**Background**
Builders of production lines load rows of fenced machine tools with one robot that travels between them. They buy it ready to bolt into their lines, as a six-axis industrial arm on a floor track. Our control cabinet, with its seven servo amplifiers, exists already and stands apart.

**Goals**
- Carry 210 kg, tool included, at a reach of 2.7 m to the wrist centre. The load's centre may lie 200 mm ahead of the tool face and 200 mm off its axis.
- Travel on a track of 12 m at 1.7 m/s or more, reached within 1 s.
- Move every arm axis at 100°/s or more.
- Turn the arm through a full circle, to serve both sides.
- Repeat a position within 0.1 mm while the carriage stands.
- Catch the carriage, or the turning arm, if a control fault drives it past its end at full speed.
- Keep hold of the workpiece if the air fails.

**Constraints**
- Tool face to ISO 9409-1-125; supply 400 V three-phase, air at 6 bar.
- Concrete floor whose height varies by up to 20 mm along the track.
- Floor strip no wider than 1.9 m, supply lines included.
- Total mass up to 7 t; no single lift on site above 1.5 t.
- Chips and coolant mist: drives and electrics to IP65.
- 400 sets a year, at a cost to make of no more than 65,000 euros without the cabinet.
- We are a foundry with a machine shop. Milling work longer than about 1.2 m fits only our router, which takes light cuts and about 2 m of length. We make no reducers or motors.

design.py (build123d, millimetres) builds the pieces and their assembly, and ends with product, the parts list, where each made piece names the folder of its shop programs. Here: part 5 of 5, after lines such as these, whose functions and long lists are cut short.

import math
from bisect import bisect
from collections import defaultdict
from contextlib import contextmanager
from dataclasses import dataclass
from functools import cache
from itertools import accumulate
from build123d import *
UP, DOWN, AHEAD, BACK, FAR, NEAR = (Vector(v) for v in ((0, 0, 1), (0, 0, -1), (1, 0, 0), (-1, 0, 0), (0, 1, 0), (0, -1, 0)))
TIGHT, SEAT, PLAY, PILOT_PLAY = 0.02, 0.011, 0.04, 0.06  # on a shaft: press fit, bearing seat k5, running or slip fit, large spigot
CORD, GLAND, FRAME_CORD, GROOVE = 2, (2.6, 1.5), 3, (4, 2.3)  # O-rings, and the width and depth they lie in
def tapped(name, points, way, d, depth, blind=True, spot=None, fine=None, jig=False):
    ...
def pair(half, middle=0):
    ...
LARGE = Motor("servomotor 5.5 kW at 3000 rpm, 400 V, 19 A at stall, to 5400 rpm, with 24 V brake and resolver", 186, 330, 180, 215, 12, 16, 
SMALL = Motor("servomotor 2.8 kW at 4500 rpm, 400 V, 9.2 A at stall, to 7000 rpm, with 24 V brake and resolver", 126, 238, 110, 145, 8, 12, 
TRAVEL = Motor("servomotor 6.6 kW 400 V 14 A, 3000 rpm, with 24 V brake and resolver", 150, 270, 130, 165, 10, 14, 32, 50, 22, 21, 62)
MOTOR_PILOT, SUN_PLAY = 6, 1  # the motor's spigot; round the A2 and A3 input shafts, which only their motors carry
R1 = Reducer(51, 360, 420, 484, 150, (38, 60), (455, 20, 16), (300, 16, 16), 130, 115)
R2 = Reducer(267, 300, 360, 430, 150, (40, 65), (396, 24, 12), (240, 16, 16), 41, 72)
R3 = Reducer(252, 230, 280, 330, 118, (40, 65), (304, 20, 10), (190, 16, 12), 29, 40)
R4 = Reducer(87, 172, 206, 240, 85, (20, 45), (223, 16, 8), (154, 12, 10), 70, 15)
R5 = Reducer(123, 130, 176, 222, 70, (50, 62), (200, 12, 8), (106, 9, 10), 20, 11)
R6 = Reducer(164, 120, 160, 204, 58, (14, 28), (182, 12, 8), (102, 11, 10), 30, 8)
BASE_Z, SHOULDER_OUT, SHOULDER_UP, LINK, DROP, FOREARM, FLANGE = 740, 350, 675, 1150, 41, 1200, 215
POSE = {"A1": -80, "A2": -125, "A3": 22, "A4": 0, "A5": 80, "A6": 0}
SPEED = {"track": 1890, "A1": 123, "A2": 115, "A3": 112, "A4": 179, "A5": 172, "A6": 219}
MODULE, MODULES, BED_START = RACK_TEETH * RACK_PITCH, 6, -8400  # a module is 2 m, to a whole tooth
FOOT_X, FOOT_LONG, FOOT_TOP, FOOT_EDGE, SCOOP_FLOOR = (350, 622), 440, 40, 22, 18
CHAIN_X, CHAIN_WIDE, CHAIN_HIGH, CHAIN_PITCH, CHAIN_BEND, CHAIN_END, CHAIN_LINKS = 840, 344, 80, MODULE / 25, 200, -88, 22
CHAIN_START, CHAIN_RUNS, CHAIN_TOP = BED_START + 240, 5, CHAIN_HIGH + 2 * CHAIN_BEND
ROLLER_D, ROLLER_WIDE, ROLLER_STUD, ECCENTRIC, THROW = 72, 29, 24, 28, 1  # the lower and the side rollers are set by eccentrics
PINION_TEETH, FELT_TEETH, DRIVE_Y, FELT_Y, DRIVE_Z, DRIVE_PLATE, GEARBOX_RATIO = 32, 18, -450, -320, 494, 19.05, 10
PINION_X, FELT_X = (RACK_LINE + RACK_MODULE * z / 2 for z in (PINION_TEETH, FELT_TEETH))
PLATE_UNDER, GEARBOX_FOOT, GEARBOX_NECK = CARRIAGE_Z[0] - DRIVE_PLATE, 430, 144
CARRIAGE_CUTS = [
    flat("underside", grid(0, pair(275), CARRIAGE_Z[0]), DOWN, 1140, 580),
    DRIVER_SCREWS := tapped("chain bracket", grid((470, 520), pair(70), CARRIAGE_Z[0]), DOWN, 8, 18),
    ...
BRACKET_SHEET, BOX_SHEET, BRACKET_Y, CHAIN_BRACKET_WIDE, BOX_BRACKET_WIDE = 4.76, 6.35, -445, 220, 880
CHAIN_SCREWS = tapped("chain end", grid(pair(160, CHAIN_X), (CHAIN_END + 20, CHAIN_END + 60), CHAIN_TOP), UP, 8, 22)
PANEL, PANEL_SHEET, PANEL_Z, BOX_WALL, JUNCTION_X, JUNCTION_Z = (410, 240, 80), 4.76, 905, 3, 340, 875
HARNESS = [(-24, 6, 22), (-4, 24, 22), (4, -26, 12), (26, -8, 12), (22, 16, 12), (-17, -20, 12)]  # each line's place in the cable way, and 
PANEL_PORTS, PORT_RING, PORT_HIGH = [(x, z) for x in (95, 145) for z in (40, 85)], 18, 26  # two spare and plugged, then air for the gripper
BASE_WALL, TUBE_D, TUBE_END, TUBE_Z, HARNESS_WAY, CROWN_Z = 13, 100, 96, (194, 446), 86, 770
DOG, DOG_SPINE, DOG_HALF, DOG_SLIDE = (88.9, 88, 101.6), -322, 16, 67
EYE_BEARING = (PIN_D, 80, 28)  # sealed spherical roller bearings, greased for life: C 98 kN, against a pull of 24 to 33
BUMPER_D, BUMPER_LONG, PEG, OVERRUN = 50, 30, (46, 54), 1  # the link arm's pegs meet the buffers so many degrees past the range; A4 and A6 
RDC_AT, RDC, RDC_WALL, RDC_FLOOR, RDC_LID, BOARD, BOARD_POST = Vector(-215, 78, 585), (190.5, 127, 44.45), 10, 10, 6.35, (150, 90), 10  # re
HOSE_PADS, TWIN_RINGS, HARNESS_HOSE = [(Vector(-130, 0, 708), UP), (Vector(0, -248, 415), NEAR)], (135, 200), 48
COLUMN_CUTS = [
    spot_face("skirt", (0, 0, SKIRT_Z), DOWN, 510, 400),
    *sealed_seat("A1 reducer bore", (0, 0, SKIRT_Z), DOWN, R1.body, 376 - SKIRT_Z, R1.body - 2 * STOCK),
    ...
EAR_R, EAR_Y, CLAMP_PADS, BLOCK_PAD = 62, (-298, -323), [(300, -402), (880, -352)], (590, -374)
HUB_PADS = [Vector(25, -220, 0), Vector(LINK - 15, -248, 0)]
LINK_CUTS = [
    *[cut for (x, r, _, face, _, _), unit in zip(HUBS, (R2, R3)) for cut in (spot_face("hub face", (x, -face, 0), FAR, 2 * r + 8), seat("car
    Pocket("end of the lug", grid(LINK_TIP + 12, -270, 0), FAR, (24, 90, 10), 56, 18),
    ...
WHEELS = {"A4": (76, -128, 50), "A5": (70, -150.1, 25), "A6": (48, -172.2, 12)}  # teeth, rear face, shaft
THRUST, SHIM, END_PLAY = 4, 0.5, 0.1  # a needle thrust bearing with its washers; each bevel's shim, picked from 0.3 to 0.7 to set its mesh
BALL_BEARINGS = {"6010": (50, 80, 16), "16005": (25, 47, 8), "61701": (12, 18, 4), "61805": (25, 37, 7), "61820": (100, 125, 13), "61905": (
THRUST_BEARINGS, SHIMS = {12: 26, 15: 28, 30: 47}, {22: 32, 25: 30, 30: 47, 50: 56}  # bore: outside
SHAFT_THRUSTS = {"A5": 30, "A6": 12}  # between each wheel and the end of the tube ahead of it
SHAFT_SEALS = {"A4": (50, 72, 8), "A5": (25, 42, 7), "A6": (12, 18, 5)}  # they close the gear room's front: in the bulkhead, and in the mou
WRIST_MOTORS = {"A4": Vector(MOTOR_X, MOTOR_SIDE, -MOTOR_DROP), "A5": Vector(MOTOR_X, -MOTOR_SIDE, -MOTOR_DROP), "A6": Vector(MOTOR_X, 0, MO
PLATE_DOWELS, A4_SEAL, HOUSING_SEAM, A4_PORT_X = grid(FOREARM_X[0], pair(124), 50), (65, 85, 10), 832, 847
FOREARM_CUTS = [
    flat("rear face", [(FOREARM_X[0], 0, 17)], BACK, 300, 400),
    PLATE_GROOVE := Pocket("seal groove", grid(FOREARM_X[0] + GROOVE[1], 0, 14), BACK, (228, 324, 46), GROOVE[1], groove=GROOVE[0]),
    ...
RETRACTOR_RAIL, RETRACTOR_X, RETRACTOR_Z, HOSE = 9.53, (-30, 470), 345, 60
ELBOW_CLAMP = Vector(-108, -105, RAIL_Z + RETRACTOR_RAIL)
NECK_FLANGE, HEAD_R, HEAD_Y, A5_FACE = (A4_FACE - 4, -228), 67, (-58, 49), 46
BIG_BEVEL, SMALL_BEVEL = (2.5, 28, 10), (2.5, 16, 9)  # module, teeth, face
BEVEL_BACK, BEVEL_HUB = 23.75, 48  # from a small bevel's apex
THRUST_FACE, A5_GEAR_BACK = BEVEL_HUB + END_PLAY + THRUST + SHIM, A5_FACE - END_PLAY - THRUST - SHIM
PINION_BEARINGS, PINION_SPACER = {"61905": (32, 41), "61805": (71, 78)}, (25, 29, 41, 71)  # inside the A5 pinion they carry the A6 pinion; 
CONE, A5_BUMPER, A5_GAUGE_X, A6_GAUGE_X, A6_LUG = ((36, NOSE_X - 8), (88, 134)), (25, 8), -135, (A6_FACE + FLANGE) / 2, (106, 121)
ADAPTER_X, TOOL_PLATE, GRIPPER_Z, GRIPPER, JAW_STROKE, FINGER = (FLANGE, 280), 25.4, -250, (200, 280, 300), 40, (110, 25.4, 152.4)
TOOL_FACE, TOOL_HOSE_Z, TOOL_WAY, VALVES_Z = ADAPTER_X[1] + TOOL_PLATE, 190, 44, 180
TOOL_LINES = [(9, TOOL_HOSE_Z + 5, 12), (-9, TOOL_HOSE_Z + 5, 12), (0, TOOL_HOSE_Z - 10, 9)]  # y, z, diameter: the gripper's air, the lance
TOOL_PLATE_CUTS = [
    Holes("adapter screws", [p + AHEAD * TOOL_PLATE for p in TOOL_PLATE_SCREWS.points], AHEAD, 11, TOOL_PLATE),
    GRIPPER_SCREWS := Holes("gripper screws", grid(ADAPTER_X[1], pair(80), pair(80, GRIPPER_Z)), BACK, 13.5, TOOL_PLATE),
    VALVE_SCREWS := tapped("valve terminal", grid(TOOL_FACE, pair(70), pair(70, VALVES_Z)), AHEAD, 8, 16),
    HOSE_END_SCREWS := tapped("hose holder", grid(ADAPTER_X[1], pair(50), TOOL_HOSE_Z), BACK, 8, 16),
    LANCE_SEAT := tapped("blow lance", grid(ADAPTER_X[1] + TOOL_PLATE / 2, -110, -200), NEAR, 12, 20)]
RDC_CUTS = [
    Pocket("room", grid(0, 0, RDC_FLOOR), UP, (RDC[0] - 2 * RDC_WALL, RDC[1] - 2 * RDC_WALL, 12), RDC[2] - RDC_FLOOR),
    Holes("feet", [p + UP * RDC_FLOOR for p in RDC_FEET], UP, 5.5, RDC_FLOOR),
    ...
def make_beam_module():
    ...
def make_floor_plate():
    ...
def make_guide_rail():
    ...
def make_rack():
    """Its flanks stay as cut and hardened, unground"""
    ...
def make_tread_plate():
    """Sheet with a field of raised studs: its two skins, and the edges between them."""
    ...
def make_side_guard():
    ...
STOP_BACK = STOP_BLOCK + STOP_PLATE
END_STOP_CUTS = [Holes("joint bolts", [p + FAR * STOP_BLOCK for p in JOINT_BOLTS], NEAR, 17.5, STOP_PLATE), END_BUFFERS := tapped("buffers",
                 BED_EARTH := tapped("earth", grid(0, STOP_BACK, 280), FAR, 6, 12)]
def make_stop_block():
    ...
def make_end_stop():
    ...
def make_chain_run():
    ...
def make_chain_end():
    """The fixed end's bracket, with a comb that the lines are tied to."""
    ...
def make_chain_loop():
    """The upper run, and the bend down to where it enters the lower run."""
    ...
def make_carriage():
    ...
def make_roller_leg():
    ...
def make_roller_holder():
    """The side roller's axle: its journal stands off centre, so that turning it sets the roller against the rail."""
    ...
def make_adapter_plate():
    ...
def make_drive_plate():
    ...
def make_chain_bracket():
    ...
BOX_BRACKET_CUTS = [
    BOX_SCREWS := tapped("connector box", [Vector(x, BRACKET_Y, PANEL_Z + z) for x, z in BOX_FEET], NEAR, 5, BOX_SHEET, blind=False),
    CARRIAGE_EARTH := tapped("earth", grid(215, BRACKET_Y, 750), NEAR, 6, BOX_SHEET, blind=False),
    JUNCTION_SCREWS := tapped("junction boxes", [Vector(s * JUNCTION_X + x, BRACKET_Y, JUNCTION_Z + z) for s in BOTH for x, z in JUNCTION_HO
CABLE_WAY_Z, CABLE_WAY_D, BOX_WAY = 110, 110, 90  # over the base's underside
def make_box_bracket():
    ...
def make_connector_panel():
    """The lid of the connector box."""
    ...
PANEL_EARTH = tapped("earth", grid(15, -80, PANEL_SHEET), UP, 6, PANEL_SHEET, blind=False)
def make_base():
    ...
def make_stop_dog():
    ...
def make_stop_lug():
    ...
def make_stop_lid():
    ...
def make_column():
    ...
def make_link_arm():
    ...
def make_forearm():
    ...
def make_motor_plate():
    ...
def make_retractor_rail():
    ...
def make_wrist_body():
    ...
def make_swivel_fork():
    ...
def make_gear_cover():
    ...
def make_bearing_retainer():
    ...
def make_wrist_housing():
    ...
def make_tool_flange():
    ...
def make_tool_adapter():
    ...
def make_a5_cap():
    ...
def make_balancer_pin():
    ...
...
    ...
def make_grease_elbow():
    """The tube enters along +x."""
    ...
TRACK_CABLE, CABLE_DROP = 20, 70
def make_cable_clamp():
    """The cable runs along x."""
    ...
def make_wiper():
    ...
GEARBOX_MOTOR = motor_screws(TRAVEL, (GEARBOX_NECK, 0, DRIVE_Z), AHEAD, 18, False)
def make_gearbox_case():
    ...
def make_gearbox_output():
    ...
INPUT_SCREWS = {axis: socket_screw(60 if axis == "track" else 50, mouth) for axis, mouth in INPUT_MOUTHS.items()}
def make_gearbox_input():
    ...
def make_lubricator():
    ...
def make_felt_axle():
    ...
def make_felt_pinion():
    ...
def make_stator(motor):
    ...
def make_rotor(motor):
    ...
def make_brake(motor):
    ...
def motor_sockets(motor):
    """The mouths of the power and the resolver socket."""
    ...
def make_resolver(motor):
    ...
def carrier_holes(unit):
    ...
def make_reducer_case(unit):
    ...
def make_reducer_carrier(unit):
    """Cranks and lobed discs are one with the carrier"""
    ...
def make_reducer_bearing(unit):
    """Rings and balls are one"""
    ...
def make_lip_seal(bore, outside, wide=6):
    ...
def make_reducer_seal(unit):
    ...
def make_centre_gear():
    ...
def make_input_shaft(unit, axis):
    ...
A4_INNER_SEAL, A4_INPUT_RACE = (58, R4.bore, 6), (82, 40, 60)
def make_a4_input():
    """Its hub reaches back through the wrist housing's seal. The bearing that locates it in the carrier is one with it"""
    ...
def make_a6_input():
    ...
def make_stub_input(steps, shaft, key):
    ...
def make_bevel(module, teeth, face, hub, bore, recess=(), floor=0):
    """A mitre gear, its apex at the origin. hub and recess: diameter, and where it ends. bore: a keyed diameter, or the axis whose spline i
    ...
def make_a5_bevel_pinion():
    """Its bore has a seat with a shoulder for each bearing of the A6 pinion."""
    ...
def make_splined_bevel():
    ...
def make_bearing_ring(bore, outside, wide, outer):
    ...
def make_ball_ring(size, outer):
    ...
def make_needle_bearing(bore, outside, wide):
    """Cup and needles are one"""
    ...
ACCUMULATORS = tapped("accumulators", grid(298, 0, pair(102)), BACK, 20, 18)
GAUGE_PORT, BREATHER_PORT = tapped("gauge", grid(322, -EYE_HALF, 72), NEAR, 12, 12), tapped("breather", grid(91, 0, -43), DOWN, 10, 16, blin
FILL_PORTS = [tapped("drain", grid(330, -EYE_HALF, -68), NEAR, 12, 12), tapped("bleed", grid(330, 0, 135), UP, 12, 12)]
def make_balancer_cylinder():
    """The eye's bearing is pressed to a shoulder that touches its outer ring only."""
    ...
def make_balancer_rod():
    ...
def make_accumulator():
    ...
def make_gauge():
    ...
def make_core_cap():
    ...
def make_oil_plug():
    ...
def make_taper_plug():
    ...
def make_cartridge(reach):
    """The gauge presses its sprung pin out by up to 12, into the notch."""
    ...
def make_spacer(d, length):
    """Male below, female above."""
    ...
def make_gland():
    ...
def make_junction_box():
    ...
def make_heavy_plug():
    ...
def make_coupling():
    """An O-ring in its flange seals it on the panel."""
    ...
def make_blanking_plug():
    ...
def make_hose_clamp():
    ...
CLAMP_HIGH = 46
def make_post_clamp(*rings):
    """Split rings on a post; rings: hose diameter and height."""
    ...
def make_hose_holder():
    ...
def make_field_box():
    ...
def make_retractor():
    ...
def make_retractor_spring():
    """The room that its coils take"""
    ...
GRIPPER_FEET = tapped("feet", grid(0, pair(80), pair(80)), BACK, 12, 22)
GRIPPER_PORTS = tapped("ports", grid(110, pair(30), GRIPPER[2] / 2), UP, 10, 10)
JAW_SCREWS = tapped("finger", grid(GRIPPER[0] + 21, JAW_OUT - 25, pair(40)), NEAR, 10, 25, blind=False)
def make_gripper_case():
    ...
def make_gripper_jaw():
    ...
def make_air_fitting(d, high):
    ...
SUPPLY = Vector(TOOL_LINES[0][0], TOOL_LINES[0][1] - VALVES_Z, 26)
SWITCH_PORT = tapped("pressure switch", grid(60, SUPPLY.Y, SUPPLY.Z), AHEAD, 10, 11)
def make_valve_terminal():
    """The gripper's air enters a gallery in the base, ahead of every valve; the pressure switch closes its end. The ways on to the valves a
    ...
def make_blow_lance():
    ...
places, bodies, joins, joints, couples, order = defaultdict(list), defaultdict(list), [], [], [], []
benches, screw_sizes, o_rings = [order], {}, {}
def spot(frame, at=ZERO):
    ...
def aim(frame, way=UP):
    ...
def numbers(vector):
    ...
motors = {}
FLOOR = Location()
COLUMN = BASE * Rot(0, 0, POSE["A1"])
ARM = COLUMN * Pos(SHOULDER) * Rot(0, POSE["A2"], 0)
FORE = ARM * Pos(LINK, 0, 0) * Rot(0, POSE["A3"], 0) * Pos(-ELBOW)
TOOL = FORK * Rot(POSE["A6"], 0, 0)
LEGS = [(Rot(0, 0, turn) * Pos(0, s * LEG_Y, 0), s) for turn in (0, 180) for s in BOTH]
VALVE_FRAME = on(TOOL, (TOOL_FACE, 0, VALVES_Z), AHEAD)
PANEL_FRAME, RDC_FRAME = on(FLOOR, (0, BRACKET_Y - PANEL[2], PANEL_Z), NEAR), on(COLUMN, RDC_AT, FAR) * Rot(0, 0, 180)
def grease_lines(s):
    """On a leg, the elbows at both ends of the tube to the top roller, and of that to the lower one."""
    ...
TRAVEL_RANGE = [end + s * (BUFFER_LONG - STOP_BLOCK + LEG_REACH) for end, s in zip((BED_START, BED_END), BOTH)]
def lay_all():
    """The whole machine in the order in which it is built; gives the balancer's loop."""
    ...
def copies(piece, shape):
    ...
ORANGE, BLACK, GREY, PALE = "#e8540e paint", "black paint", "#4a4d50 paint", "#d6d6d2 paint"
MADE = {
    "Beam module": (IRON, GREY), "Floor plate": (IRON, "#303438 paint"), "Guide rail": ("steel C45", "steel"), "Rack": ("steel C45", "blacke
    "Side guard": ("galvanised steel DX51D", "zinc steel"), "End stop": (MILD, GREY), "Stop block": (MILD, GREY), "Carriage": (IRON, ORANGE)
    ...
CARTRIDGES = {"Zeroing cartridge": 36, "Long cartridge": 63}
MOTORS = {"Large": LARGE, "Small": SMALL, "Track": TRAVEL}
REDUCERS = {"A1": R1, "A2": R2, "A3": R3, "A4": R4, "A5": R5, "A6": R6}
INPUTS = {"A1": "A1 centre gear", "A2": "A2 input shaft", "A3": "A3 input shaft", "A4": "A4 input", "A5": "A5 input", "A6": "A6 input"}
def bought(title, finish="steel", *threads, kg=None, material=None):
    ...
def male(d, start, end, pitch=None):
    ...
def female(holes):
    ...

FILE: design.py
def bought_pieces():
    chain, roller, eccentric, gearbox, oiler = "energy chain 300 x 62, pitch 80, R200, with glide shoes and end brackets", "cam roller NUKR 72, tapped grease port", "cam roller NUKRE 72, tapped grease port", "right-angle gearbox 10:1, 700 N m", "felt lubricating pinion on its axle"
    # The balancer is filled to 175 bar with the link arm upright and 1.2 l of gas; at A2 = -5 it has about 245 bar and takes 6.3 kN m off the drive.
    balancer, gripper, retractor = "hydropneumatic cylinder 55/36 x 240, 300 bar", "parallel gripper with double-acting pneumatic cylinder and closing springs, 40 a jaw, 6 bar, 9 kN, 4 kN without air", "hose retractor with spring, for 60 hose"
    bearings = {"6201": "BEARING 6201", **{size: f"ball bearing {size}" + "-2RS" * (size not in ("16005", "61820")) for size in BALL_BEARINGS}}
    pieces = {
        **{name: bought(f"ISO4762 M{d}x{length}", "blackened steel") for name, (d, length) in screw_sizes.items()},
        **{name: bought(f"ORING {bore}x{CORD}", "black rubber", material="rubber NBR") for name, bore in o_rings.items()},
        **{f"Set screw M{d}": bought(f"ISO4026 M{d}x{d}", "blackened steel") for d in (6, 8)},
        **{f"Thrust bearing {bore}": bought(f"needle thrust bearing AXK{bore}{outside} with two AS washers") for bore, outside in THRUST_BEARINGS.items()},
        **{f"Shim {bore}": bought(f"hardened steel shim {bore}x{outside}x{SHIM}") for bore, outside in SHIMS.items()},
        **{f"{axis} shaft seal": bought("lip seal DIN 3760 {}x{}x{}".format(*size), "black rubber", material="rubber FKM") for axis, size in SHAFT_SEALS.items()},
        "Plate seal": bought("O-ring 320x3, NBR", "black rubber", material="rubber NBR"), "Lid seal": bought("O-ring 174x3, silicone 50 Shore", "black rubber", material="silicone rubber"),
        "Sealing washer": bought("copper washer DIN 7603 5x9x1", "copper"), "Earth stud": bought("earth stud M6 with toothed washer and nut", "brass", male(6, 0, -8)), "Nut M5": bought("ISO4032 M5", "zinc steel"),
        "Box seal": bought("O-ring 362x3, silicone 50 Shore", "black rubber", material="silicone rubber"),
        "Connector box": bought("aluminium enclosure IP66 410 x 240 x 80, without lid", PALE, female(PANEL_SCREWS), material="aluminium A380"),
        "Bracket grommet": bought("split sealing grommet for six lines, 90 hole", "black rubber", material="rubber NBR"), "Column grommet": bought("sleeve grommet for an 86 hole", "black rubber", material="rubber NBR"),
        "Dowel 20x60": bought("hardened dowel pin 20x60"), "Button screw M4": bought("ISO7380 M4x10", "blackened steel"), "Button screw M6x10": bought("ISO7380 M6x10", "zinc steel"),
        "Button screw": bought("ISO7380 M6x12", "zinc steel"), "Base bolt": bought("ISO4017 M24x120", "zinc steel"), "Nut M16": bought("ISO4032 M16", "zinc steel"), "Nut M20": bought("ISO4032 M20", "zinc steel"),
        "Nut M24": bought("ISO4035 M24x1.5", "zinc steel"), "Dowel 20x100": bought("hardened dowel pin 20x100"), "Dowel 10x20": bought("ISO2338 10x20"), "Key": bought("parallel key DIN 6885 A 5x5x16"),
        "Anchor": bought("anchor screw M16 with nut and washer", "zinc steel", male(16, 0, -SCOOP_FLOOR)) | {"hosted": True},
        "Levelling stud": bought("levelling stud M20 with hexagon collar", "zinc steel", male(20, FOOT_TOP, 8), male(20, FOOT_TOP + 12, 160)),
        "End buffer": bought("cellular polyurethane buffer 125 x 190, 2.7 kJ, with M12 stud", "black rubber", male(12, 0, -22), kg=1.4),
        "Axis buffer": bought("polyurethane buffer 50 x 30 with M10 stud", "#e6e0cf plastic", male(10, 0, -11), kg=0.11), "Wrist buffer": bought("polyurethane buffer 25 x 8 with M8 stud", "#e6e0cf plastic", male(8, 0, -9), kg=0.012),
        "Crash damper": bought("crash damper 50 x 110, steel crush tube, stroke 70, 8.4 kJ at 120 kN, M12 stud", "zinc steel", male(12, 0, -16), kg=0.7),
        "Chain end": bought(chain, "black plastic", material="PA6-GF30"), **{f"Side roller {part}": bought("yoke roller NUTR 3072") for part in ("hub", "ring")},
        "Grease nipple": bought("grease nipple M10x1 with cap", "#2f6fae plastic", male(10, 0, -8, 1), kg=0.015), "Taper plug": bought("taper plug DIN 906 M12x1.5", "zinc steel", male(12, 0, -10, 1.5)),
        "Grease elbow": bought("swivel elbow M10x1 for 4 mm grease tube", "nickel", male(10, 0, -7, 1)), "Cable clamp": bought("rubber-lined cable clamp 20 on an M8 stud with lock nut", "zinc steel", male(8, 0, -14)),
        "Washer M12": bought("ISO7089 M12", "blackened steel"), "Washer M24": bought("ISO7089 M24", "zinc steel"), "Washer M30": bought("hardened washer 31x56x4, 300 HV", "zinc steel"),
        "Blanking plug": bought("push-in blanking plug for a bulkhead coupling, 10 bar", "#3f7fae plastic", material="PA6"),
        "Check valve": bought("pilot-operated check valve M10, 10 bar", "nickel", male(10, 0, -8), kg=0.05), "Pressure switch": bought("pressure switch 24 V, M10, set to 4.5 bar", "black plastic", male(10, 0, -8), kg=0.06),
        "Twin clamp": bought("split clamp on a post for 48 and 60 corrugated hose", "black plastic", material="PA6-GF30"), "Harness clamp": bought("split clamp for 48 corrugated hose", "black plastic", material="PA6"),
        "Hose holder": bought("flanged end fitting for 60 corrugated hose", "black plastic", material="PA6"),
        "Chain run": bought(chain, "black plastic", material="PA6-GF30"), "Chain loop": bought(chain, "black plastic", female(CHAIN_SCREWS), material="PA6-GF30"),
        "Roller stud": bought(roller, "steel", male(ROLLER_STUD, -25, -STUD_LONG, 1.5), female(STUD_PORT)), "Roller ring": bought(roller),
        "Eccentric roller stud": bought(eccentric, "steel", male(ROLLER_STUD, -25, -STUD_LONG, 1.5), female(STUD_PORT)), "Eccentric roller ring": bought(eccentric), "Wiper": bought("felt rail wiper in its holder", "black plastic", kg=0.1),
        "Gearbox case": bought(gearbox, BLACK, female(GEARBOX_MOTOR), kg=19), "Gearbox output": bought(gearbox), "Gearbox input": bought(gearbox, "steel", female(INPUT_SCREWS["track"])),
        "Lubricator": bought("lubricator 24 V 5 W, 400 ml", "black plastic", kg=1.5), "Felt axle": bought(oiler, "steel", male(12, PLATE_UNDER, PLATE_UNDER + 16)), "Felt pinion": bought(oiler, "#c9b46a plastic", kg=0.06),
        "Tube seal": bought("lip seal DIN 3760 100x120x12", "black rubber", material="rubber NBR"), "A4 input seal": bought("lip seal DIN 3760 65x85x10", "black rubber", material="rubber FKM"),
        "Input seal": bought("lip seal DIN 3760 28x47x7", "black rubber", material="rubber NBR"),
        "Balancer cylinder": bought(balancer, BLACK, *map(female, (ACCUMULATORS, GAUGE_PORT, BREATHER_PORT, *FILL_PORTS)), kg=22), "Balancer rod": bought(balancer, "blackened steel", kg=5),
        "Accumulator": bought("diaphragm accumulator 0.75 l, 350 bar, nitrogen", BLACK, male(20, 0, -15), kg=4), "Pressure gauge": bought("pressure gauge 50, 400 bar", "chrome", male(12, 0, -10), kg=0.15),
        "Breather": bought("breather filter M10", "nickel", male(10, 0, -8), kg=0.03), "Core cap": bought("sealing cap 108", "black rubber", material="rubber NBR"),
        **{name: bought(f"gauge cartridge M10x{reach} with cap", "zinc steel", male(10, 0, -12)) for name, reach in CARTRIDGES.items()},
        "Eye bearing": bought("sealed spherical roller bearing BS2-2208-2RS, 40x80x28"), "Oil plug": bought("magnetic oil plug M12", "zinc steel", male(12, 0, -9)),
        "Needle bearing 15": bought("needle bearing HK1512"), "Needle bearing 25": bought("needle bearing HK2512"), "Needle bearing 45": bought("needle bearing HK4518 RS"),
        "Pinion spacer": bought("ground spacer sleeve 25x29x30"), "Thrust collar": bought("ground spacer ring 25x30x4"),
        "Small bevel": bought("mitre gear m2.5 z16, case-hardened and lapped"), "Splined bevel": bought("mitre gear m2.5 z16, long splined hub, case-hardened and lapped"),
        "A6 bevel gear": bought("mitre gear m2.5 z16, splined hub, case-hardened and lapped"),
        "A5 bevel pinion": bought("mitre gear m2.5 z28, long splined hub, hardened and lapped"), "A5 bevel gear": bought("mitre gear m2.5 z28, short hub, hardened and lapped"),
        **{f"Bearing {size} {ring_}": bought(title) for size, title in bearings.items() for ring_ in ("outer", "inner")},
        "Gripper case": bought(gripper, BLACK, female(GRIPPER_FEET), female(GRIPPER_PORTS), kg=26), "Gripper jaw": bought(gripper, "blackened steel", female(JAW_SCREWS)),
        "Valve terminal": bought("valve terminal, two pressure zones fed through its base, five bistable 5/2 valves 24 V 1.5 W", "#1d262c plastic", female(SWITCH_PORT), kg=2.2), "Blow lance": bought("blow-off lance 320", "#d9a514 paint", male(12, 0, -16), kg=0.35),
        "Junction box": bought("terminal box IP65 216 x 120 x 88", PALE, kg=1.4), "Motor plug": bought("keyed heavy-duty connector 690 V 80 A, IP65, with hood and gasket", "#c4c4c0 paint", kg=0.5),
        "Data plug": bought("keyed heavy-duty connector 50 V 10 A, IP65, with hood and gasket", "black plastic", kg=0.4), "Air coupling": bought("bulkhead coupling M16 with sealing flange, IP65", "#3f7fae paint", male(16, 0, -22)),
        "Spacer M3": bought(f"hexagon spacer M3x{BOARD_POST}, male and female", "zinc steel", male(3, 0, -5), female(tapped("top", [UP * BOARD_POST], UP, 3, 7))),
        "Cable gland": bought("cable gland M20x1.5", "nickel", male(20, 0, -9, 1.5)), "Hose clamp": bought("split clamp for 60 corrugated hose", "black plastic", material="PA6"),
        "Field box": bought("fieldbus box IP67 24 V 4 A, eight M12 sockets", "#8d8f90 plastic", kg=0.6), "Retractor": bought(retractor, "black plastic", material="PA6"), "Retractor spring": bought(retractor, kg=0.9)}
    for size, motor in MOTORS.items():
        pieces |= {f"{size} {part}": bought(motor.title, "steel" if part == "rotor" else BLACK, kg=share * motor.kg) for part, share in (("stator", 0.55), ("rotor", 0.2), ("brake", 0.18), ("resolver", 0.07))}
    for axis, unit in REDUCERS.items():
        title = f"cycloidal reducer {unit.rim}, {unit.ratio}:1, with main bearings"
        pieces |= {f"{axis} case": bought(title, BLACK if axis in ("A1", "A4", "A6") else ORANGE, kg=0.32 * unit.kg), f"{axis} main bearing": bought(title),
                   INPUTS[axis]: bought(title, "steel", female(INPUT_SCREWS[axis]) if axis in INPUT_SCREWS else []),
                   f"{axis} carrier": bought(title, "steel", [] if unit is R5 else female(carrier_holes(unit)), kg=0.6 * unit.kg), f"{axis} seal": bought(title, "black rubber", material="rubber FKM")}
    return pieces | {"A4 inner seal": pieces["A4 seal"]}


def drives():
    """What each motor gives at its joint, through all its gearing, at 85% efficiency."""
    ratio = {c["follows"]: (c["drive"], abs(c["ratio"])) for c in couples if "ratio" in c}
    overall = lambda name: ratio[name][1] * overall(ratio[name][0]) if name in ratio else 1
    listed = []
    for axis, (size, _, _, names) in motors.items():
        gain = 0.85 * overall(f"{axis} motor") * (math.radians(1000) if axis == "track" else 1)
        listed.append({"joint": axis, "by": names[:2], "rated": round(gain * MOTORS[size].rated), "peak": round(gain * MOTORS[size].peak), "speed": SPEED[axis], "brake": True,
                       **({"with": {"A5": "A4", "A6": "A5"}[axis]} if axis in ("A5", "A6") else {})})
    # A6 turns with A4 as well as with A5; one piston moves both jaws
    return listed + [{"joint": jaw, "by": ["Gripper case-1", f"Gripper jaw-{k + 1}"], "rated": 4500, "peak": 4500, "speed": 80} for k, jaw in enumerate(("jaw", "other jaw"))]

# Rails, all from the controller's cabinet through the chain: 400 V three-phase from seven servo amplifiers (peak 52 A for A1 to A3, 25 A for A4 to A6, 41 A for the track);
# 24 V 10 A for the brakes, from the amplifiers' brake outputs; 24 V 4 A for resolver board, field box, valves and lubricator; air at 6 bar. The cabinet's two-channel stop cuts torque and brake supply.
# Track motor and brake: their own cable (4 x 6 + 2 x 1 mm2) from the chain, clamped under the carriage between the legs, where no buffer reaches; its resolver and the lubricator: leads from the left terminal box.
# A1 to A6 motors and brakes: motor plugs, harness through A1 and the link arm, one lead each (4 x 6 or 4 x 2.5, + 2 x 0.75 mm2).
# Resolvers and winding sensors: one lead each to J1 to J7 of the resolver board, which talks to the cabinet over the data cable on J8.
# Field box, valve terminal, gripper and lance: tool lines from the right terminal box, in the outer hose, through the retractor and the tool plate.
# If the air fails, the check valves and springs keep the gripper shut, and the pressure switch on the supply, ahead of valves and check valves, stops the robot.
# Fuses and breakers are in the cabinet. Earth: 16 mm2 to the studs on the end stop and the box bracket, a core to each motor, and a lead in the harness to a stud of their own on column, link arm and forearm.
# Leads that share a hose are drawn up to its mouth only, and the chain's cables rise from its lower run through the crossbars
def cables():
    def run(d, *legs, finish="black rubber"):
        """A cable through legs of (body, frame, points); a point may come with its direction."""
        stations = [(body, spot(frame, p[0]), aim(frame, p[1])) if isinstance(p, list) else (body, spot(frame, p), None) for body, frame, points in legs for p in points]
        onward = [(stations[min(k + 1, len(stations) - 1)][1] - stations[max(k - 1, 0)][1]).normalized() for k in range(len(stations))]
        return {"d": d, "finish": finish, "through": [[body, numbers(p), numbers(way or free)] for (body, p, way), free in zip(stations, onward)]}

    def socket(axis, k):
        size, body, frame, _ = motors[axis]
        mouth = motor_sockets(MOTORS[size])[k]
        return body, frame, [[mouth + DOWN * 25, UP], [mouth, UP]]

    def chain(x):
        turn, top = CHAIN_END + CHAIN_LINKS * CHAIN_PITCH, CHAIN_TOP - CHAIN_HIGH / 2
        bend = [[(x, turn + CHAIN_BEND * math.sin(a), top - CHAIN_BEND * (1 + math.cos(a))), (0, math.cos(a), math.sin(a))] for a in (k * math.pi / 4 for k in range(1, 5))]
        return ("bed", FLOOR, [[(x, CHAIN_START - 130, CHAIN_HIGH / 2), FAR]]), ("carriage", FLOOR, [[(x, turn - 160, CHAIN_HIGH / 2), FAR], *bend, [(x, CHAIN_END - 20, top), NEAR]])

    def to_panel(x, z, out, k):
        y = BRACKET_Y - PANEL[2] - PANEL_SHEET - out
        return "carriage", FLOOR, [(700 + 12 * k, -440 - 22 * k, 600), (400, -640 - 24 * k, 715 + 6 * k), (x + 130, -735 - 10 * k, 745 + 14 * k), [(x, y - 30, PANEL_Z + z), FAR], [(x, y, PANEL_Z + z), FAR]]

    def through_a1(x, z, deep, line, top=750):
        a, b, _ = HARNESS[line]
        way = BASE_Z + CABLE_WAY_Z + b
        return (("carriage", FLOOR, [(x, BRACKET_Y - PANEL[2] + deep, PANEL_Z + z), (0.5 * x, BRACKET_Y - 34, (PANEL_Z + z + way) / 2), [(a, BRACKET_Y + 10, way), FAR], [(a, -130, way), FAR], [(a, -b, BASE_Z + 230), UP]]),
                ("column", FLOOR, [[(a, -b, BASE_Z + 640), UP], [(a, -b, BASE_Z + top), UP]]))

    def grease_tube(*elbows):
        """From mouth to mouth; between two that look down it hangs in a loop."""
        (a, out), (b, back) = ((spot(elbow, (ELBOW_OUT, 0, ELBOW_HIGH)), aim(elbow, AHEAD)) for elbow in elbows)
        return [[a, out], *[(a + b) / 2 + DOWN * 28] * (out.Z < 0), [b, -back]]

    def gland(k):
        return "column", RDC_FRAME, [[RDC_GLANDS.points[k] + FAR * 30, NEAR], [RDC_GLANDS.points[k] + NEAR * 24, NEAR], [RDC_GLANDS.points[k] + NEAR * 46 + UP * 36, UP]]

    column, link, fore, tool = (lambda *points, b=body, f=frame: (b, f, list(points)) for body, frame in (("column", COLUMN), ("link arm", ARM), ("forearm", FORE), ("tool", TOOL)))
    yellow, earth, crown, elbow_end, lanes = "#d9b21c plastic", "#9db81c plastic", (-10, 0, CROWN_Z), ELBOW_CLAMP + (-150, 0, CLAMP_HIGH - 12), [CHAIN_X + x for x in (-106, -74, -46, -136, 45, 80, 115, 10)]
    clamps = [[(x + step, y - HOSE / 2 - 16, 0), AHEAD] for x, y in CLAMP_PADS for step in pair(25)]
    held = lambda at, way, half=22: [[at + way * step, way] for step in pair(half)]
    (crest, crest_hose), (side, side_hose) = ([held(at + out * high, way) for high in TWIN_RINGS] for (at, out), way in zip(HOSE_PADS, (BACK, AHEAD)))
    hangers = [point for p, way in zip(CABLE_CLAMPS.points, (BACK, NEAR)) for point in held(p + DOWN * CABLE_DROP, way, 10)]
    stud = lambda holes: [holes.points[0] + holes.way * 18, -holes.way]
    shoulder, elbow = (held(p + NEAR * CLAMP_HIGH, AHEAD) for p in HUB_PADS)
    return [
        run(26, *chain(lanes[0]), to_panel(-145, -8, 80, 0)), run(26, *chain(lanes[1]), to_panel(-65, -8, 80, 1), finish="#6c7a86 plastic"),
        run(16, *chain(lanes[2]), to_panel(87, -80, 80, 2), finish=yellow), run(16, *chain(lanes[4]), to_panel(87, -20, 80, 3), finish=yellow),
        run(16, *chain(lanes[5]), to_panel(*PANEL_PORTS[2], PORT_HIGH, 4), finish="#3f7fae plastic"), run(16, *chain(lanes[6]), to_panel(*PANEL_PORTS[3], PORT_HIGH, 5)),
        run(TRACK_CABLE, *chain(lanes[3]), ("carriage", FLOOR, [(660, -190, 470), *hangers]), socket("track", 0)),
        run(9, *chain(lanes[7]), ("carriage", FLOOR, [(740, -400, 620), (420, -590, 740), stud(CARRIAGE_EARTH)]), finish=earth),
        run(9, ("bed", FLOOR, [[(lanes[7], CHAIN_START - 130, CHAIN_HIGH / 2), NEAR], (400, BED_START - 260, 100), [(0, BED_START - STOP_BACK - 18, BED_EARTH.points[0].Z), FAR]]), finish=earth),
        run(6, ("carriage", PANEL_FRAME, [[PANEL_EARTH.points[0] + UP * 18, UP], (90, -150, 50)]), ("carriage", FLOOR, [stud(CARRIAGE_EARTH)]), finish=earth),
        run(6, column(crown, (90, 130, 850), (190, 180, 740), stud(COLUMN_EARTH)), finish=earth),
        run(6, link(shoulder[1], [(85, -275, 32), UP], [(55, -275, 60), BACK], stud(LINK_EARTH)), finish=earth),
        run(6, fore(elbow_end, (-370, -40, 253), (-350, 180, 200), (-190, 240, 90), stud(FOREARM_EARTH)), finish=earth),
        *[run(4, ("carriage", leg, grease_tube(*ends)), finish="black plastic") for leg, s in LEGS for ends in grease_lines(s)],
        *[run(9, ("carriage", PANEL_FRAME, [[(125, z, 64), UP], (x / 2, -135, 120), (x, -150, 0), [(x, JUNCTION_Z - 60 - PANEL_Z, -25), FAR]])) for x, z in ((-JUNCTION_X, -80), (JUNCTION_X, -20))],
        run(9, ("carriage", FLOOR, [[(-300, -500, JUNCTION_Z - 60), DOWN], (-250, -590, 720), (200, -600, 620), (345, -590, 560)]), socket("track", 1)),
        run(6, ("carriage", FLOOR, [[(-380, -500, JUNCTION_Z - 60), DOWN], (-370, -575, 720), (-340, -580, 580), [(-325, DRIVE_Y - 55, 540), FAR]])),
        run(6, ("carriage", FLOOR, [[(-325, DRIVE_Y + 55, 530), FAR], [(FELT_X - 14, FELT_Y, 520), AHEAD]])),
        run(22, *through_a1(-145, 10, 16, 0)), run(22, *through_a1(-65, 10, 16, 1)), run(12, *through_a1(105, -80, 16, 2), column((-60, 60, 830), (-150, 170, 700), (-152, 180, 510)), ("column", RDC_FRAME, [[p, -way] for p, way in gland(3)[2][::-1]])),
        run(12, *through_a1(105, -20, 16, 3, top=690), column([crown, UP])), *[run(12, *through_a1(*PANEL_PORTS[k], 20, k + 2, top=690), column([crown, UP])) for k in (2, 3)],
        run(HARNESS_HOSE, column([crown, UP], *crest, (-310, -130, 835), (-385, -330, 760), (-350, -395, 570), (-200, -388, 445), *side, (160, -400, 440)),
            link((-115, -335, -20), *shoulder, [(180, -285, 0), AHEAD], [(500, -285, 0), AHEAD], [(1020, -286, 0), AHEAD], *elbow, (1250, -365, 10)),
            fore((230, -330, 170), (210, -190, 265), *held(ELBOW_CLAMP + UP * CLAMP_HIGH, BACK), elbow_end)),
        run(HOSE, column([crown, UP], *crest_hose, (-350, -120, 895), (-445, -350, 780), (-410, -455, 550), (-210, -452, 430), *side_hose, (280, -470, 470)), link((60, -475, -10), *clamps[:2])),
        *[run(16, link(clamps[1], (590, -440, z), clamps[2]), finish="#a9a9a4 plastic") for z in (-70, 110)],
        run(HOSE, link(*clamps[2:]), fore((-70, -420, 190), (-260, -280, 340), (-470, -130, 330), [(-330, 0, RETRACTOR_Z), AHEAD], [(RETRACTOR_X[0], 0, RETRACTOR_Z), AHEAD], [(RETRACTOR_X[1] + 40, 0, RETRACTOR_Z), AHEAD], (1000, 0, 250), (1270, 0, 190)), tool(*held(Vector(ADAPTER_X[1] - 30, 0, TOOL_HOSE_Z), AHEAD))),
        *[run(d, tool([(ADAPTER_X[1] - 8, y, z), AHEAD], [(TOOL_FACE, y, z), AHEAD]), finish=finish) for (y, z, d), finish in zip(TOOL_LINES, ("#3f7fae plastic", "black rubber", "black rubber"))],
        run(16, column(crown, (10, 60, 880)), socket("A1", 0)), run(16, column(crown, (130, 150, 880), (230, 400, 760), (270, 510, 690)), socket("A2", 0)),
        run(9, gland(0), column((-285, 185, 510), (-250, 200, 760), (-60, 190, 900)), socket("A1", 1)), run(9, gland(1), column((-220, 220, 480), (-150, 330, 520), (60, 400, 550), (330, 520, 620)), socket("A2", 1)),
        run(12, gland(2), column((-194, 180, 510), (-200, 165, 700), (-110, 70, 800), crown)),
        *[run(d, fore(elbow_end, (-470, -110, 190), (-590, WRIST_MOTORS[axis].Y / 2 - 30, WRIST_MOTORS[axis].Z * 0.7)), socket(axis, k)) for axis in WRIST_MOTORS for k, d in enumerate((12, 9))],
        *[run(d, fore(elbow_end, (-370, -40, 225 + 14 * k), (-370, 200, 180), (-290, 470, 80), (-130, 590 + 20 * k, 40)), socket("A3", k)) for k, d in enumerate((16, 9))],
        *[run(8, link(start, [(BLOCK_PAD[0] + x, BLOCK_PAD[1] - 110, 36), FAR], [(BLOCK_PAD[0] + x, BLOCK_PAD[1] - 66, 36), FAR]), finish="#a9a9a4 plastic") for start, x in ((clamps[1][0], -48), (clamps[2][0], 48))],
        *[run(8, tool([(TOOL_FACE + 28, y, 100), DOWN], [(TOOL_FACE + 110, y, GRIPPER_Z + GRIPPER[2] / 2 + 34), DOWN]), finish="#3f7fae plastic") for y in pair(30)],
        run(5, ("tool", VALVE_FRAME, [[SWITCH_PORT.points[0] + AHEAD * 48, AHEAD], [(135, -10, SUPPLY.Z), NEAR], [(108, -35, SUPPLY.Z), BACK], [(60, -35, SUPPLY.Z), BACK]])),
        run(8, tool([(TOOL_FACE + 28, -60, 130), NEAR], (TOOL_FACE + 20, -210, -40), [(LANCE_SEAT.points[0] + NEAR * 70), FAR]))]


def move(seconds, grip=None, **axes):
    return {"move": {axis: to - POSE.get(axis, 0) for axis, to in axes.items()} if axes else {"jaw": grip, "other jaw": grip}, "seconds": seconds}


if __name__ == "__main__":
    balancer_loop = lay_all()
    assembly = Compound(children=[
        *copies("Floor plate", make_floor_plate()),  # Floor plate
        *copies("Anchor", make_anchor()),  # Anchor
        *copies("Levelling stud", make_levelling_stud()),  # Levelling stud
        *copies("Beam module", make_beam_module()),  # Beam module
        *copies("Guide rail", make_guide_rail()),  # Guide rail
        *copies("Rack", make_rack()),  # Rack
        *copies("Washer M12", make_washer(12)),  # Washer M12
        *copies("Nut M20", make_nut(20)),  # Nut M20
        *copies("Nut M16", make_nut(16)),  # Nut M16
        *copies("Dowel 20x60", make_dowel(20 + TIGHT, 60)),  # Dowel 20x60
        *copies("Tread plate", make_tread_plate()),  # Tread plate
        *copies("Button screw", make_button_screw(6, 12, 10.5, 4)),  # Button screw
        *copies("Button screw M4", make_button_screw(4, 10, 7.6, 2.5)),  # Button screw M4
        *copies("Button screw M6x10", make_button_screw(6, 10, 10.5, 4)),  # Button screw M6x10
        *copies("Side guard", make_side_guard()),  # Side guard
        *copies("Carriage", make_carriage()),  # Carriage
        *copies("Roller leg", make_roller_leg()),  # Roller leg
        *copies("Roller holder", make_roller_holder()),  # Roller holder
        *copies("Roller stud", make_roller_stud()),  # Roller stud
        *copies("Roller ring", make_roller_ring()),  # Roller ring
        *copies("Eccentric roller stud", make_eccentric_roller_stud()),  # Eccentric roller stud
        *copies("Eccentric roller ring", make_roller_ring()),  # Eccentric roller ring
        *copies("Nut M24", make_nut(24)),  # Nut M24
        *copies("Washer M24", make_washer(24)),  # Washer M24
        *copies("Washer M30", make_washer(30)),  # Washer M30
        *copies("Side roller hub", make_side_roller_hub()),  # Side roller hub
        *copies("Side roller ring", make_side_roller_ring()),  # Side roller ring
        *copies("Grease nipple", make_grease_nipple()),  # Grease nipple
        *copies("Grease elbow", make_grease_elbow()),  # Grease elbow
        *copies("Cable clamp", make_cable_clamp()),  # Cable clamp
        *copies("Wiper", make_wiper()),  # Wiper
        *copies("Chain bracket", make_chain_bracket()),  # Chain bracket
        *copies("Drive plate", make_drive_plate()),  # Drive plate
        *copies("Gearbox output", make_gearbox_output()),  # Gearbox output
        *copies("Gearbox input", make_gearbox_input()),  # Gearbox input
        *copies("Gearbox case", make_gearbox_case()),  # Gearbox case
        *copies("Track pinion", make_track_pinion()),  # Track pinion
        *copies("Track stator", make_stator(TRAVEL)),  # Track stator
        *copies("Track rotor", make_rotor(TRAVEL)),  # Track rotor
        *copies("Track brake", make_brake(TRAVEL)),  # Track brake
        *copies("Track resolver", make_resolver(TRAVEL)),  # Track resolver
        *copies("Set screw M8", make_set_screw(8)),  # Set screw M8
        *copies("Lubricator", make_lubricator()),  # Lubricator
        *copies("Felt pinion", make_felt_pinion()),  # Felt pinion
        *copies("Felt axle", make_felt_axle()),  # Felt axle
        *copies("End stop", make_end_stop()),  # End stop
        *copies("Stop block", make_stop_block()),  # Stop block
        *copies("End buffer", make_end_buffer()),  # End buffer
        *copies("Earth stud", make_earth_stud()),  # Earth stud
        *copies("Dowel 20x100", make_dowel(20 + TIGHT, 100)),  # Dowel 20x100
        *copies("Adapter plate", make_adapter_plate()),  # Adapter plate
        *copies("Column", make_column()),  # Column
        *copies("Cable tube", make_cable_tube()),  # Cable tube
        *copies("A1 carrier", make_reducer_carrier(R1)),  # A1 carrier
        *copies("A1 case", make_reducer_case(R1)),  # A1 case
        *copies("A1 main bearing", make_reducer_bearing(R1)),  # A1 main bearing
        *copies("A1 seal", make_reducer_seal(R1)),  # A1 seal
        *copies("A1 centre gear", make_centre_gear()),  # A1 centre gear
        *copies("Bearing 61820 outer", make_ball_ring("61820", outer=True)),  # Bearing 61820 outer
        *copies("Bearing 61820 inner", make_ball_ring("61820", outer=False)),  # Bearing 61820 inner
        *copies("O-ring 420", make_o_ring(420)),  # O-ring 420
        *copies("Stop lug", make_stop_lug()),  # Stop lug
        *copies("Base", make_base()),  # Base
        *copies("Tube seal", make_lip_seal(TUBE_D, 120, 12)),  # Tube seal
        *copies("Base bolt", make_base_bolt()),  # Base bolt
        *copies("Zeroing cartridge", make_cartridge(CARTRIDGES["Zeroing cartridge"])),  # Zeroing cartridge
        *copies("Long cartridge", make_cartridge(CARTRIDGES["Long cartridge"])),  # Long cartridge
        *copies("Stop dog", make_stop_dog()),  # Stop dog
        *copies("Crash damper", make_crash_damper()),  # Crash damper
        *copies("Stop lid", make_stop_lid()),  # Stop lid
        *copies("Core cap", make_core_cap()),  # Core cap
        *copies("O-ring 180", make_o_ring(180)),  # O-ring 180
        *copies("Large stator", make_stator(LARGE)),  # Large stator
        *copies("Large rotor", make_rotor(LARGE)),  # Large rotor
        *copies("Large brake", make_brake(LARGE)),  # Large brake
        *copies("Large resolver", make_resolver(LARGE)),  # Large resolver
        *copies("A1 pinion", make_a1_pinion()),  # A1 pinion
        *copies("Oil plug", make_oil_plug()),  # Oil plug
        *copies("Taper plug", make_taper_plug()),  # Taper plug
        *copies("O-ring 262", make_o_ring(262)),  # O-ring 262
        *copies("O-ring 80", make_o_ring(80)),  # O-ring 80
        *copies("O-ring 86", make_o_ring(86)),  # O-ring 86
        *copies("O-ring 50", make_o_ring(50)),  # O-ring 50
        *copies("O-ring 360", make_o_ring(360)),  # O-ring 360
        *copies("A2 carrier", make_reducer_carrier(R2)),  # A2 carrier
        *copies("A2 case", make_reducer_case(R2)),  # A2 case
        *copies("A2 main bearing", make_reducer_bearing(R2)),  # A2 main bearing
        *copies("A2 seal", make_reducer_seal(R2)),  # A2 seal
        *copies("Axis buffer", make_axis_buffer(BUMPER_D, BUMPER_LONG, 10)),  # Axis buffer
        *copies("Wrist buffer", make_axis_buffer(*A5_BUMPER, 8)),  # Wrist buffer
        *copies("A2 input shaft", make_input_shaft(R2, "A2")),  # A2 input shaft
        *copies("Link arm", make_link_arm()),  # Link arm
        *copies("Balancer cylinder", make_balancer_cylinder()),  # Balancer cylinder
        *copies("Balancer rod", make_balancer_rod()),  # Balancer rod
        *copies("Eye bearing", sleeve(*EYE_BEARING[:2], *pair(EYE_BEARING[2] / 2))),  # Eye bearing
        *copies("Accumulator", make_accumulator()),  # Accumulator
        *copies("Pressure gauge", make_gauge()),  # Pressure gauge
        *copies("Breather", make_air_fitting(16, 26)),  # Breather
        *copies("Pin spacer", make_pin_spacer()),  # Pin spacer
        *copies("Pivot pin", make_pivot_pin()),  # Pivot pin
        *copies("Balancer pin", make_balancer_pin()),  # Balancer pin
        *copies("Forearm", make_forearm()),  # Forearm
        *copies("Input seal", make_lip_seal(R3.bore - SUN_PLAY, 47, 7)),  # Input seal
        *copies("O-ring 280", make_o_ring(280)),  # O-ring 280
        *copies("A3 carrier", make_reducer_carrier(R3)),  # A3 carrier
        *copies("A3 case", make_reducer_case(R3)),  # A3 case
        *copies("A3 main bearing", make_reducer_bearing(R3)),  # A3 main bearing
        *copies("A3 seal", make_reducer_seal(R3)),  # A3 seal
        *copies("A3 input shaft", make_input_shaft(R3, "A3")),  # A3 input shaft
        *copies("Wrist housing", make_wrist_housing()),  # Wrist housing
        *copies("A4 carrier", make_reducer_carrier(R4)),  # A4 carrier
        *copies("A4 case", make_reducer_case(R4)),  # A4 case
        *copies("A4 main bearing", make_reducer_bearing(R4)),  # A4 main bearing
        *copies("A4 seal", make_reducer_seal(R4)),  # A4 seal
        *copies("A4 input", make_a4_input()),  # A4 input
        *copies("A4 input seal", make_lip_seal(*A4_SEAL)),  # A4 input seal
        *copies("A4 inner seal", make_lip_seal(*A4_INNER_SEAL)),  # A4 inner seal
        *copies("O-ring 206", make_o_ring(206)),  # O-ring 206
        *copies("Wrist body", make_wrist_body()),  # Wrist body
        *copies("A5 bevel pinion", make_a5_bevel_pinion()),  # A5 bevel pinion
        *copies("Shim 50", make_shim(50)),  # Shim 50
        *copies("Bearing 6010 outer", make_ball_ring("6010", outer=True)),  # Bearing 6010 outer
        *copies("Bearing 6010 inner", make_ball_ring("6010", outer=False)),  # Bearing 6010 inner
        *copies("Bearing 61805 outer", make_ball_ring("61805", outer=True)),  # Bearing 61805 outer
        *copies("Bearing 61805 inner", make_ball_ring("61805", outer=False)),  # Bearing 61805 inner
        *copies("Pinion spacer", sleeve(PINION_SPACER[0] + PLAY, *PINION_SPACER[1:])),  # Pinion spacer
        *copies("Bearing 61905 outer", make_ball_ring("61905", outer=True)),  # Bearing 61905 outer
        *copies("Bearing 61905 inner", make_ball_ring("61905", outer=False)),  # Bearing 61905 inner
        *copies("Needle bearing 25", make_needle_bearing(25, 32, 12)),  # Needle bearing 25
        *copies("Small bevel", make_bevel(*SMALL_BEVEL, [(25, BEVEL_HUB)], 15)),  # Small bevel
        *copies("Splined bevel", make_splined_bevel()),  # Splined bevel
        *copies("A6 bevel gear", make_bevel(*SMALL_BEVEL, [(25, BEVEL_HUB)], "A6 input")),  # A6 bevel gear
        *copies("Shim 25", make_shim(25)),  # Shim 25
        *copies("Neck spacer", make_neck_spacer()),  # Neck spacer
        *copies("Needle bearing 45", make_needle_bearing(45, 52, 18)),  # Needle bearing 45
        *copies("Swivel fork", make_swivel_fork()),  # Swivel fork
        *copies("O-ring 176", make_o_ring(176)),  # O-ring 176
        *copies("A5 carrier", make_reducer_carrier(R5)),  # A5 carrier
        *copies("A5 case", make_reducer_case(R5)),  # A5 case
        *copies("A5 main bearing", make_reducer_bearing(R5)),  # A5 main bearing
        *copies("A5 seal", make_reducer_seal(R5)),  # A5 seal
        *copies("A5 input", make_stub_input([(20 + TIGHT, -12, 0), (R5.bore - PLAY, 0, R5.length + 0.1), (28, R5.length + 0.1, R5.length + 1.6)], 20, (-12, -3))),  # A5 input
        *copies("Thrust bearing 30", make_thrust_bearing(30)),  # Thrust bearing 30
        *copies("Shim 30", make_shim(30)),  # Shim 30
        *copies("A5 bevel gear", make_bevel(*BIG_BEVEL, [(THRUST_BEARINGS[30], A5_GEAR_BACK), (30, A5_FACE - 0.5)], 20)),  # A5 bevel gear
        *copies("A5 cap", make_a5_cap()),  # A5 cap
        *copies("Bearing sleeve", make_bearing_sleeve()),  # Bearing sleeve
        *copies("Shim 22", make_shim(22)),  # Shim 22
        *copies("Thrust bearing 15", make_thrust_bearing(15)),  # Thrust bearing 15
        *copies("Needle bearing 15", make_needle_bearing(15, 21, 12)),  # Needle bearing 15
        *copies("Cross shaft", make_cross_shaft()),  # Cross shaft
        *copies("Key", make_key()),  # Key
        *copies("Side wheel", make_side_wheel()),  # Side wheel
        *copies("Side pinion", make_side_pinion()),  # Side pinion
        *copies("Gear cover", make_gear_cover()),  # Gear cover
        *copies("O-ring 160", make_o_ring(160)),  # O-ring 160
        *copies("A6 carrier", make_reducer_carrier(R6)),  # A6 carrier
        *copies("A6 case", make_reducer_case(R6)),  # A6 case
        *copies("A6 main bearing", make_reducer_bearing(R6)),  # A6 main bearing
        *copies("A6 seal", make_reducer_seal(R6)),  # A6 seal
        *copies("A6 input", make_a6_input()),  # A6 input
        *copies("Bearing 16005 outer", make_ball_ring("16005", outer=True)),  # Bearing 16005 outer
        *copies("Bearing 16005 inner", make_ball_ring("16005", outer=False)),  # Bearing 16005 inner
        *copies("Bearing retainer", make_bearing_retainer()),  # Bearing retainer
        *copies("Tool flange", make_tool_flange()),  # Tool flange
        *copies("A4 shaft", make_a4_shaft()),  # A4 shaft
        *copies("A4 shaft seal", make_lip_seal(*SHAFT_SEALS["A4"])),  # A4 shaft seal
        *copies("A4 wheel", make_a4_wheel()),  # A4 wheel
        *copies("A5 shaft", make_a5_shaft()),  # A5 shaft
        *copies("A5 shaft seal", make_lip_seal(*SHAFT_SEALS["A5"])),  # A5 shaft seal
        *copies("Thrust collar", sleeve(WHEELS["A5"][2], SHAFT_THRUSTS["A5"], 0, THRUST)),  # Thrust collar
        *copies("A5 wheel", make_a5_wheel()),  # A5 wheel
        *copies("A6 shaft", make_a6_shaft()),  # A6 shaft
        *copies("Bearing 61701 outer", make_ball_ring("61701", outer=True)),  # Bearing 61701 outer
        *copies("Bearing 61701 inner", make_ball_ring("61701", outer=False)),  # Bearing 61701 inner
        *copies("A6 shaft seal", make_lip_seal(*SHAFT_SEALS["A6"])),  # A6 shaft seal
        *copies("Thrust bearing 12", make_thrust_bearing(12)),  # Thrust bearing 12
        *copies("A6 wheel", make_a6_wheel()),  # A6 wheel
        *copies("Bearing 6201 outer", make_bearing_ring(12, 32, 10, outer=True)),  # Bearing 6201 outer
        *copies("Bearing 6201 inner", make_bearing_ring(12, 32, 10, outer=False)),  # Bearing 6201 inner
        *copies("Plate seal", make_frame_seal(PLATE_GROOVE)),  # Plate seal
        *copies("Motor plate", make_motor_plate()),  # Motor plate
        *copies("O-ring 110", make_o_ring(110)),  # O-ring 110
        *copies("Small stator", make_stator(SMALL)),  # Small stator
        *copies("Small rotor", make_rotor(SMALL)),  # Small rotor
        *copies("Small brake", make_brake(SMALL)),  # Small brake
        *copies("Small resolver", make_resolver(SMALL)),  # Small resolver
        *copies("A4 pinion", make_a4_pinion()),  # A4 pinion
        *copies("Set screw M6", make_set_screw(6)),  # Set screw M6
        *copies("A5 pinion", make_a5_pinion()),  # A5 pinion
        *copies("A6 pinion", make_a6_pinion()),  # A6 pinion
        *copies("Dowel 10x20", make_dowel(10, 20)),  # Dowel 10x20
        *copies("Tool adapter", make_tool_adapter()),  # Tool adapter
        *copies("Tool plate", make_tool_plate()),  # Tool plate
        *copies("Gripper case", make_gripper_case()),  # Gripper case
        *copies("Gripper jaw", make_gripper_jaw()),  # Gripper jaw
        *copies("Finger", make_finger()),  # Finger
        *copies("Valve terminal", make_valve_terminal()),  # Valve terminal
        *copies("Blow lance", make_blow_lance()),  # Blow lance
        *copies("Check valve", make_air_fitting(18, 34)),  # Check valve
        *copies("Pressure switch", make_air_fitting(19, 48)),  # Pressure switch
        *copies("Hose holder", make_hose_holder()),  # Hose holder
        *copies("Chain run", make_chain_run()),  # Chain run
        *copies("Chain loop", make_chain_loop()),  # Chain loop
        *copies("Chain end", make_chain_end()),  # Chain end
        *copies("Box bracket", make_box_bracket()),  # Box bracket
        *copies("Bracket grommet", make_harness_grommet()),  # Bracket grommet
        *copies("Column grommet", make_grommet(HARNESS_WAY, 75)),  # Column grommet
        *copies("Junction box", make_junction_box()),  # Junction box
        *copies("Connector box", make_connector_box()),  # Connector box
        *copies("Box seal", make_frame_seal(BOX_GROOVE)),  # Box seal
        *copies("Connector panel", make_connector_panel()),  # Connector panel
        *copies("Motor plug", make_heavy_plug()),  # Motor plug
        *copies("Data plug", make_heavy_plug()),  # Data plug
        *copies("Nut M5", make_nut(5)),  # Nut M5
        *copies("Air coupling", make_coupling()),  # Air coupling
        *copies("O-ring 18", make_o_ring(PORT_RING)),  # O-ring 18
        *copies("Blanking plug", make_blanking_plug()),  # Blanking plug
        *copies("Resolver box", make_resolver_box()),  # Resolver box
        *copies("Cable gland", make_gland()),  # Cable gland
        *copies("Sealing washer", sleeve(5.2, 9, 0, 1)),  # Sealing washer
        *copies("Spacer M3", make_spacer(3, BOARD_POST)),  # Spacer M3
        *copies("Resolver board", make_resolver_board()),  # Resolver board
        *copies("Lid seal", make_frame_seal(LID_GROOVE)),  # Lid seal
        *copies("Resolver lid", make_resolver_lid()),  # Resolver lid
        *copies("Hose clamp", make_hose_clamp()),  # Hose clamp
        *copies("Twin clamp", make_post_clamp(*zip((HARNESS_HOSE, HOSE), TWIN_RINGS))),  # Twin clamp
        *copies("Harness clamp", make_post_clamp((HARNESS_HOSE, CLAMP_HIGH))),  # Harness clamp
        *copies("Field box", make_field_box()),  # Field box
        *copies("Retractor rail", make_retractor_rail()),  # Retractor rail
        *copies("Retractor", make_retractor()),  # Retractor
        *copies("Retractor spring", make_retractor_spring()),  # Retractor spring
        *copies("Screw M3x6", make_cap_screw(3, 6)),  # Screw M3x6
        *copies("Screw M4x16", make_cap_screw(4, 16)),  # Screw M4x16
        *copies("Screw M5x12", make_cap_screw(5, 12)),  # Screw M5x12
        *copies("Screw M5x16", make_cap_screw(5, 16)),  # Screw M5x16
        *copies("Screw M5x20", make_cap_screw(5, 20)),  # Screw M5x20
        *copies("Screw M6x10", make_cap_screw(6, 10)),  # Screw M6x10
        *copies("Screw M6x16", make_cap_screw(6, 16)),  # Screw M6x16
        *copies("Screw M6x20", make_cap_screw(6, 20)),  # Screw M6x20
        *copies("Screw M6x45", make_cap_screw(6, 45)),  # Screw M6x45
        *copies("Screw M8x16", make_cap_screw(8, 16)),  # Screw M8x16
        *copies("Screw M8x20", make_cap_screw(8, 20)),  # Screw M8x20
        *copies("Screw M8x22", make_cap_screw(8, 22)),  # Screw M8x22
        *copies("Screw M8x25", make_cap_screw(8, 25)),  # Screw M8x25
        *copies("Screw M8x30", make_cap_screw(8, 30)),  # Screw M8x30
        *copies("Screw M8x35", make_cap_screw(8, 35)),  # Screw M8x35
        *copies("Screw M8x40", make_cap_screw(8, 40)),  # Screw M8x40
        *copies("Screw M10x20", make_cap_screw(10, 20)),  # Screw M10x20
        *copies("Screw M10x30", make_cap_screw(10, 30)),  # Screw M10x30
        *copies("Screw M10x40", make_cap_screw(10, 40)),  # Screw M10x40
        *copies("Screw M10x45", make_cap_screw(10, 45)),  # Screw M10x45
        *copies("Screw M10x70", make_cap_screw(10, 70)),  # Screw M10x70
        *copies("Screw M12x35", make_cap_screw(12, 35)),  # Screw M12x35
        *copies("Screw M12x40", make_cap_screw(12, 40)),  # Screw M12x40
        *copies("Screw M12x45", make_cap_screw(12, 45)),  # Screw M12x45
        *copies("Screw M12x50", make_cap_screw(12, 50)),  # Screw M12x50

        *copies("Screw M12x100", make_cap_screw(12, 100)),  # Screw M12x100
        *copies("Screw M16x30", make_cap_screw(16, 30)),  # Screw M16x30
        *copies("Screw M16x50", make_cap_screw(16, 50)),  # Screw M16x50
        *copies("Screw M16x55", make_cap_screw(16, 55)),  # Screw M16x55
        *copies("Screw M16x60", make_cap_screw(16, 60)),  # Screw M16x60
        *copies("Screw M16x70", make_cap_screw(16, 70)),  # Screw M16x70
        *copies("Screw M16x90", make_cap_screw(16, 90)),  # Screw M16x90
        *copies("Screw M16x140", make_cap_screw(16, 140)),  # Screw M16x140
        *copies("Screw M16x160", make_cap_screw(16, 160)),  # Screw M16x160
        *copies("Screw M16x180", make_cap_screw(16, 180)),  # Screw M16x180
    ])

    product = {
        "name": "Six-axis arm, 210 kg, on a floor track",
        "yearly": 400,
        "pieces": {**{name: {"folder": name.lower().replace(" ", "_"), "material": material, "finish": finish} for name, (material, finish) in MADE.items()}, **bought_pieces()},
        "bodies": bodies, "joins": joins, "joints": joints, "couples": couples, "loops": [balancer_loop], "order": order,
        "stops": [{"joint": "track", "at": TRAVEL_RANGE[0], "between": ["Roller leg-2", "End buffer-1"]}, {"joint": "track", "at": TRAVEL_RANGE[1], "between": ["Roller leg-1", "End buffer-4"]},
                  *[{"joint": "stop dog", "at": at, "between": ["Stop dog-1", f"Crash damper-{1 + (at < 0)}"]} for at in pair(DOG_SLIDE)],
                  *[{"joint": jaw, "at": at, "between": [f"Gripper jaw-{k + 1}", "Gripper case-1"]} for k, jaw in enumerate(("jaw", "other jaw")) for at in (0, JAW_STROKE)]],
        "followers": [{"joint": "stop dog", "between": ["Stop dog-1", "Stop lug-1"], "pushed": True}],
        "drives": drives(),
        # the payload includes the 55 kg tool that is drawn
        "tools": [{"on": "Tool flange-1", "at": numbers(spot(TOOL, (FLANGE, 0, 0))), "payload_kg": 210}],
        "cables": cables(),
        "stands": False, "part_of": "production line, in whose concrete floor the anchors hold",
        # the chain lies on the floor and is fixed at its end only
        "mounted": [name for name in bodies["bed"] if name.startswith(("Floor plate", "Chain run"))],
        "show": [move(2, track=-2500, A1=90, A2=-90, A3=82, A5=90), move(1, A2=-55, A3=90, A5=55, A6=90), move(0.5, grip=JAW_STROKE), move(1, A2=-97, A3=77, A4=90, A5=45),
                 move(2.2, track=-5500, A1=-90, A2=-57, A3=90, A4=0, A5=57, A6=-90), move(0.5, grip=0)],
        # arm 1070 kg, carriage 500, bed 300 a metre; floor plates 650, and chain, adapter plate and tool 280, are an estimate
        # IP65 is for the gear rooms, motors, plugs and boxes; rack and rails run open
        "spec": {"grams": 1000 * (1070 + 500 + 300 * 12 + 650 + 280), "volts": 400, "ip": 65, "mates": [["Tool flange-1", "PCD 125"]]},
    }
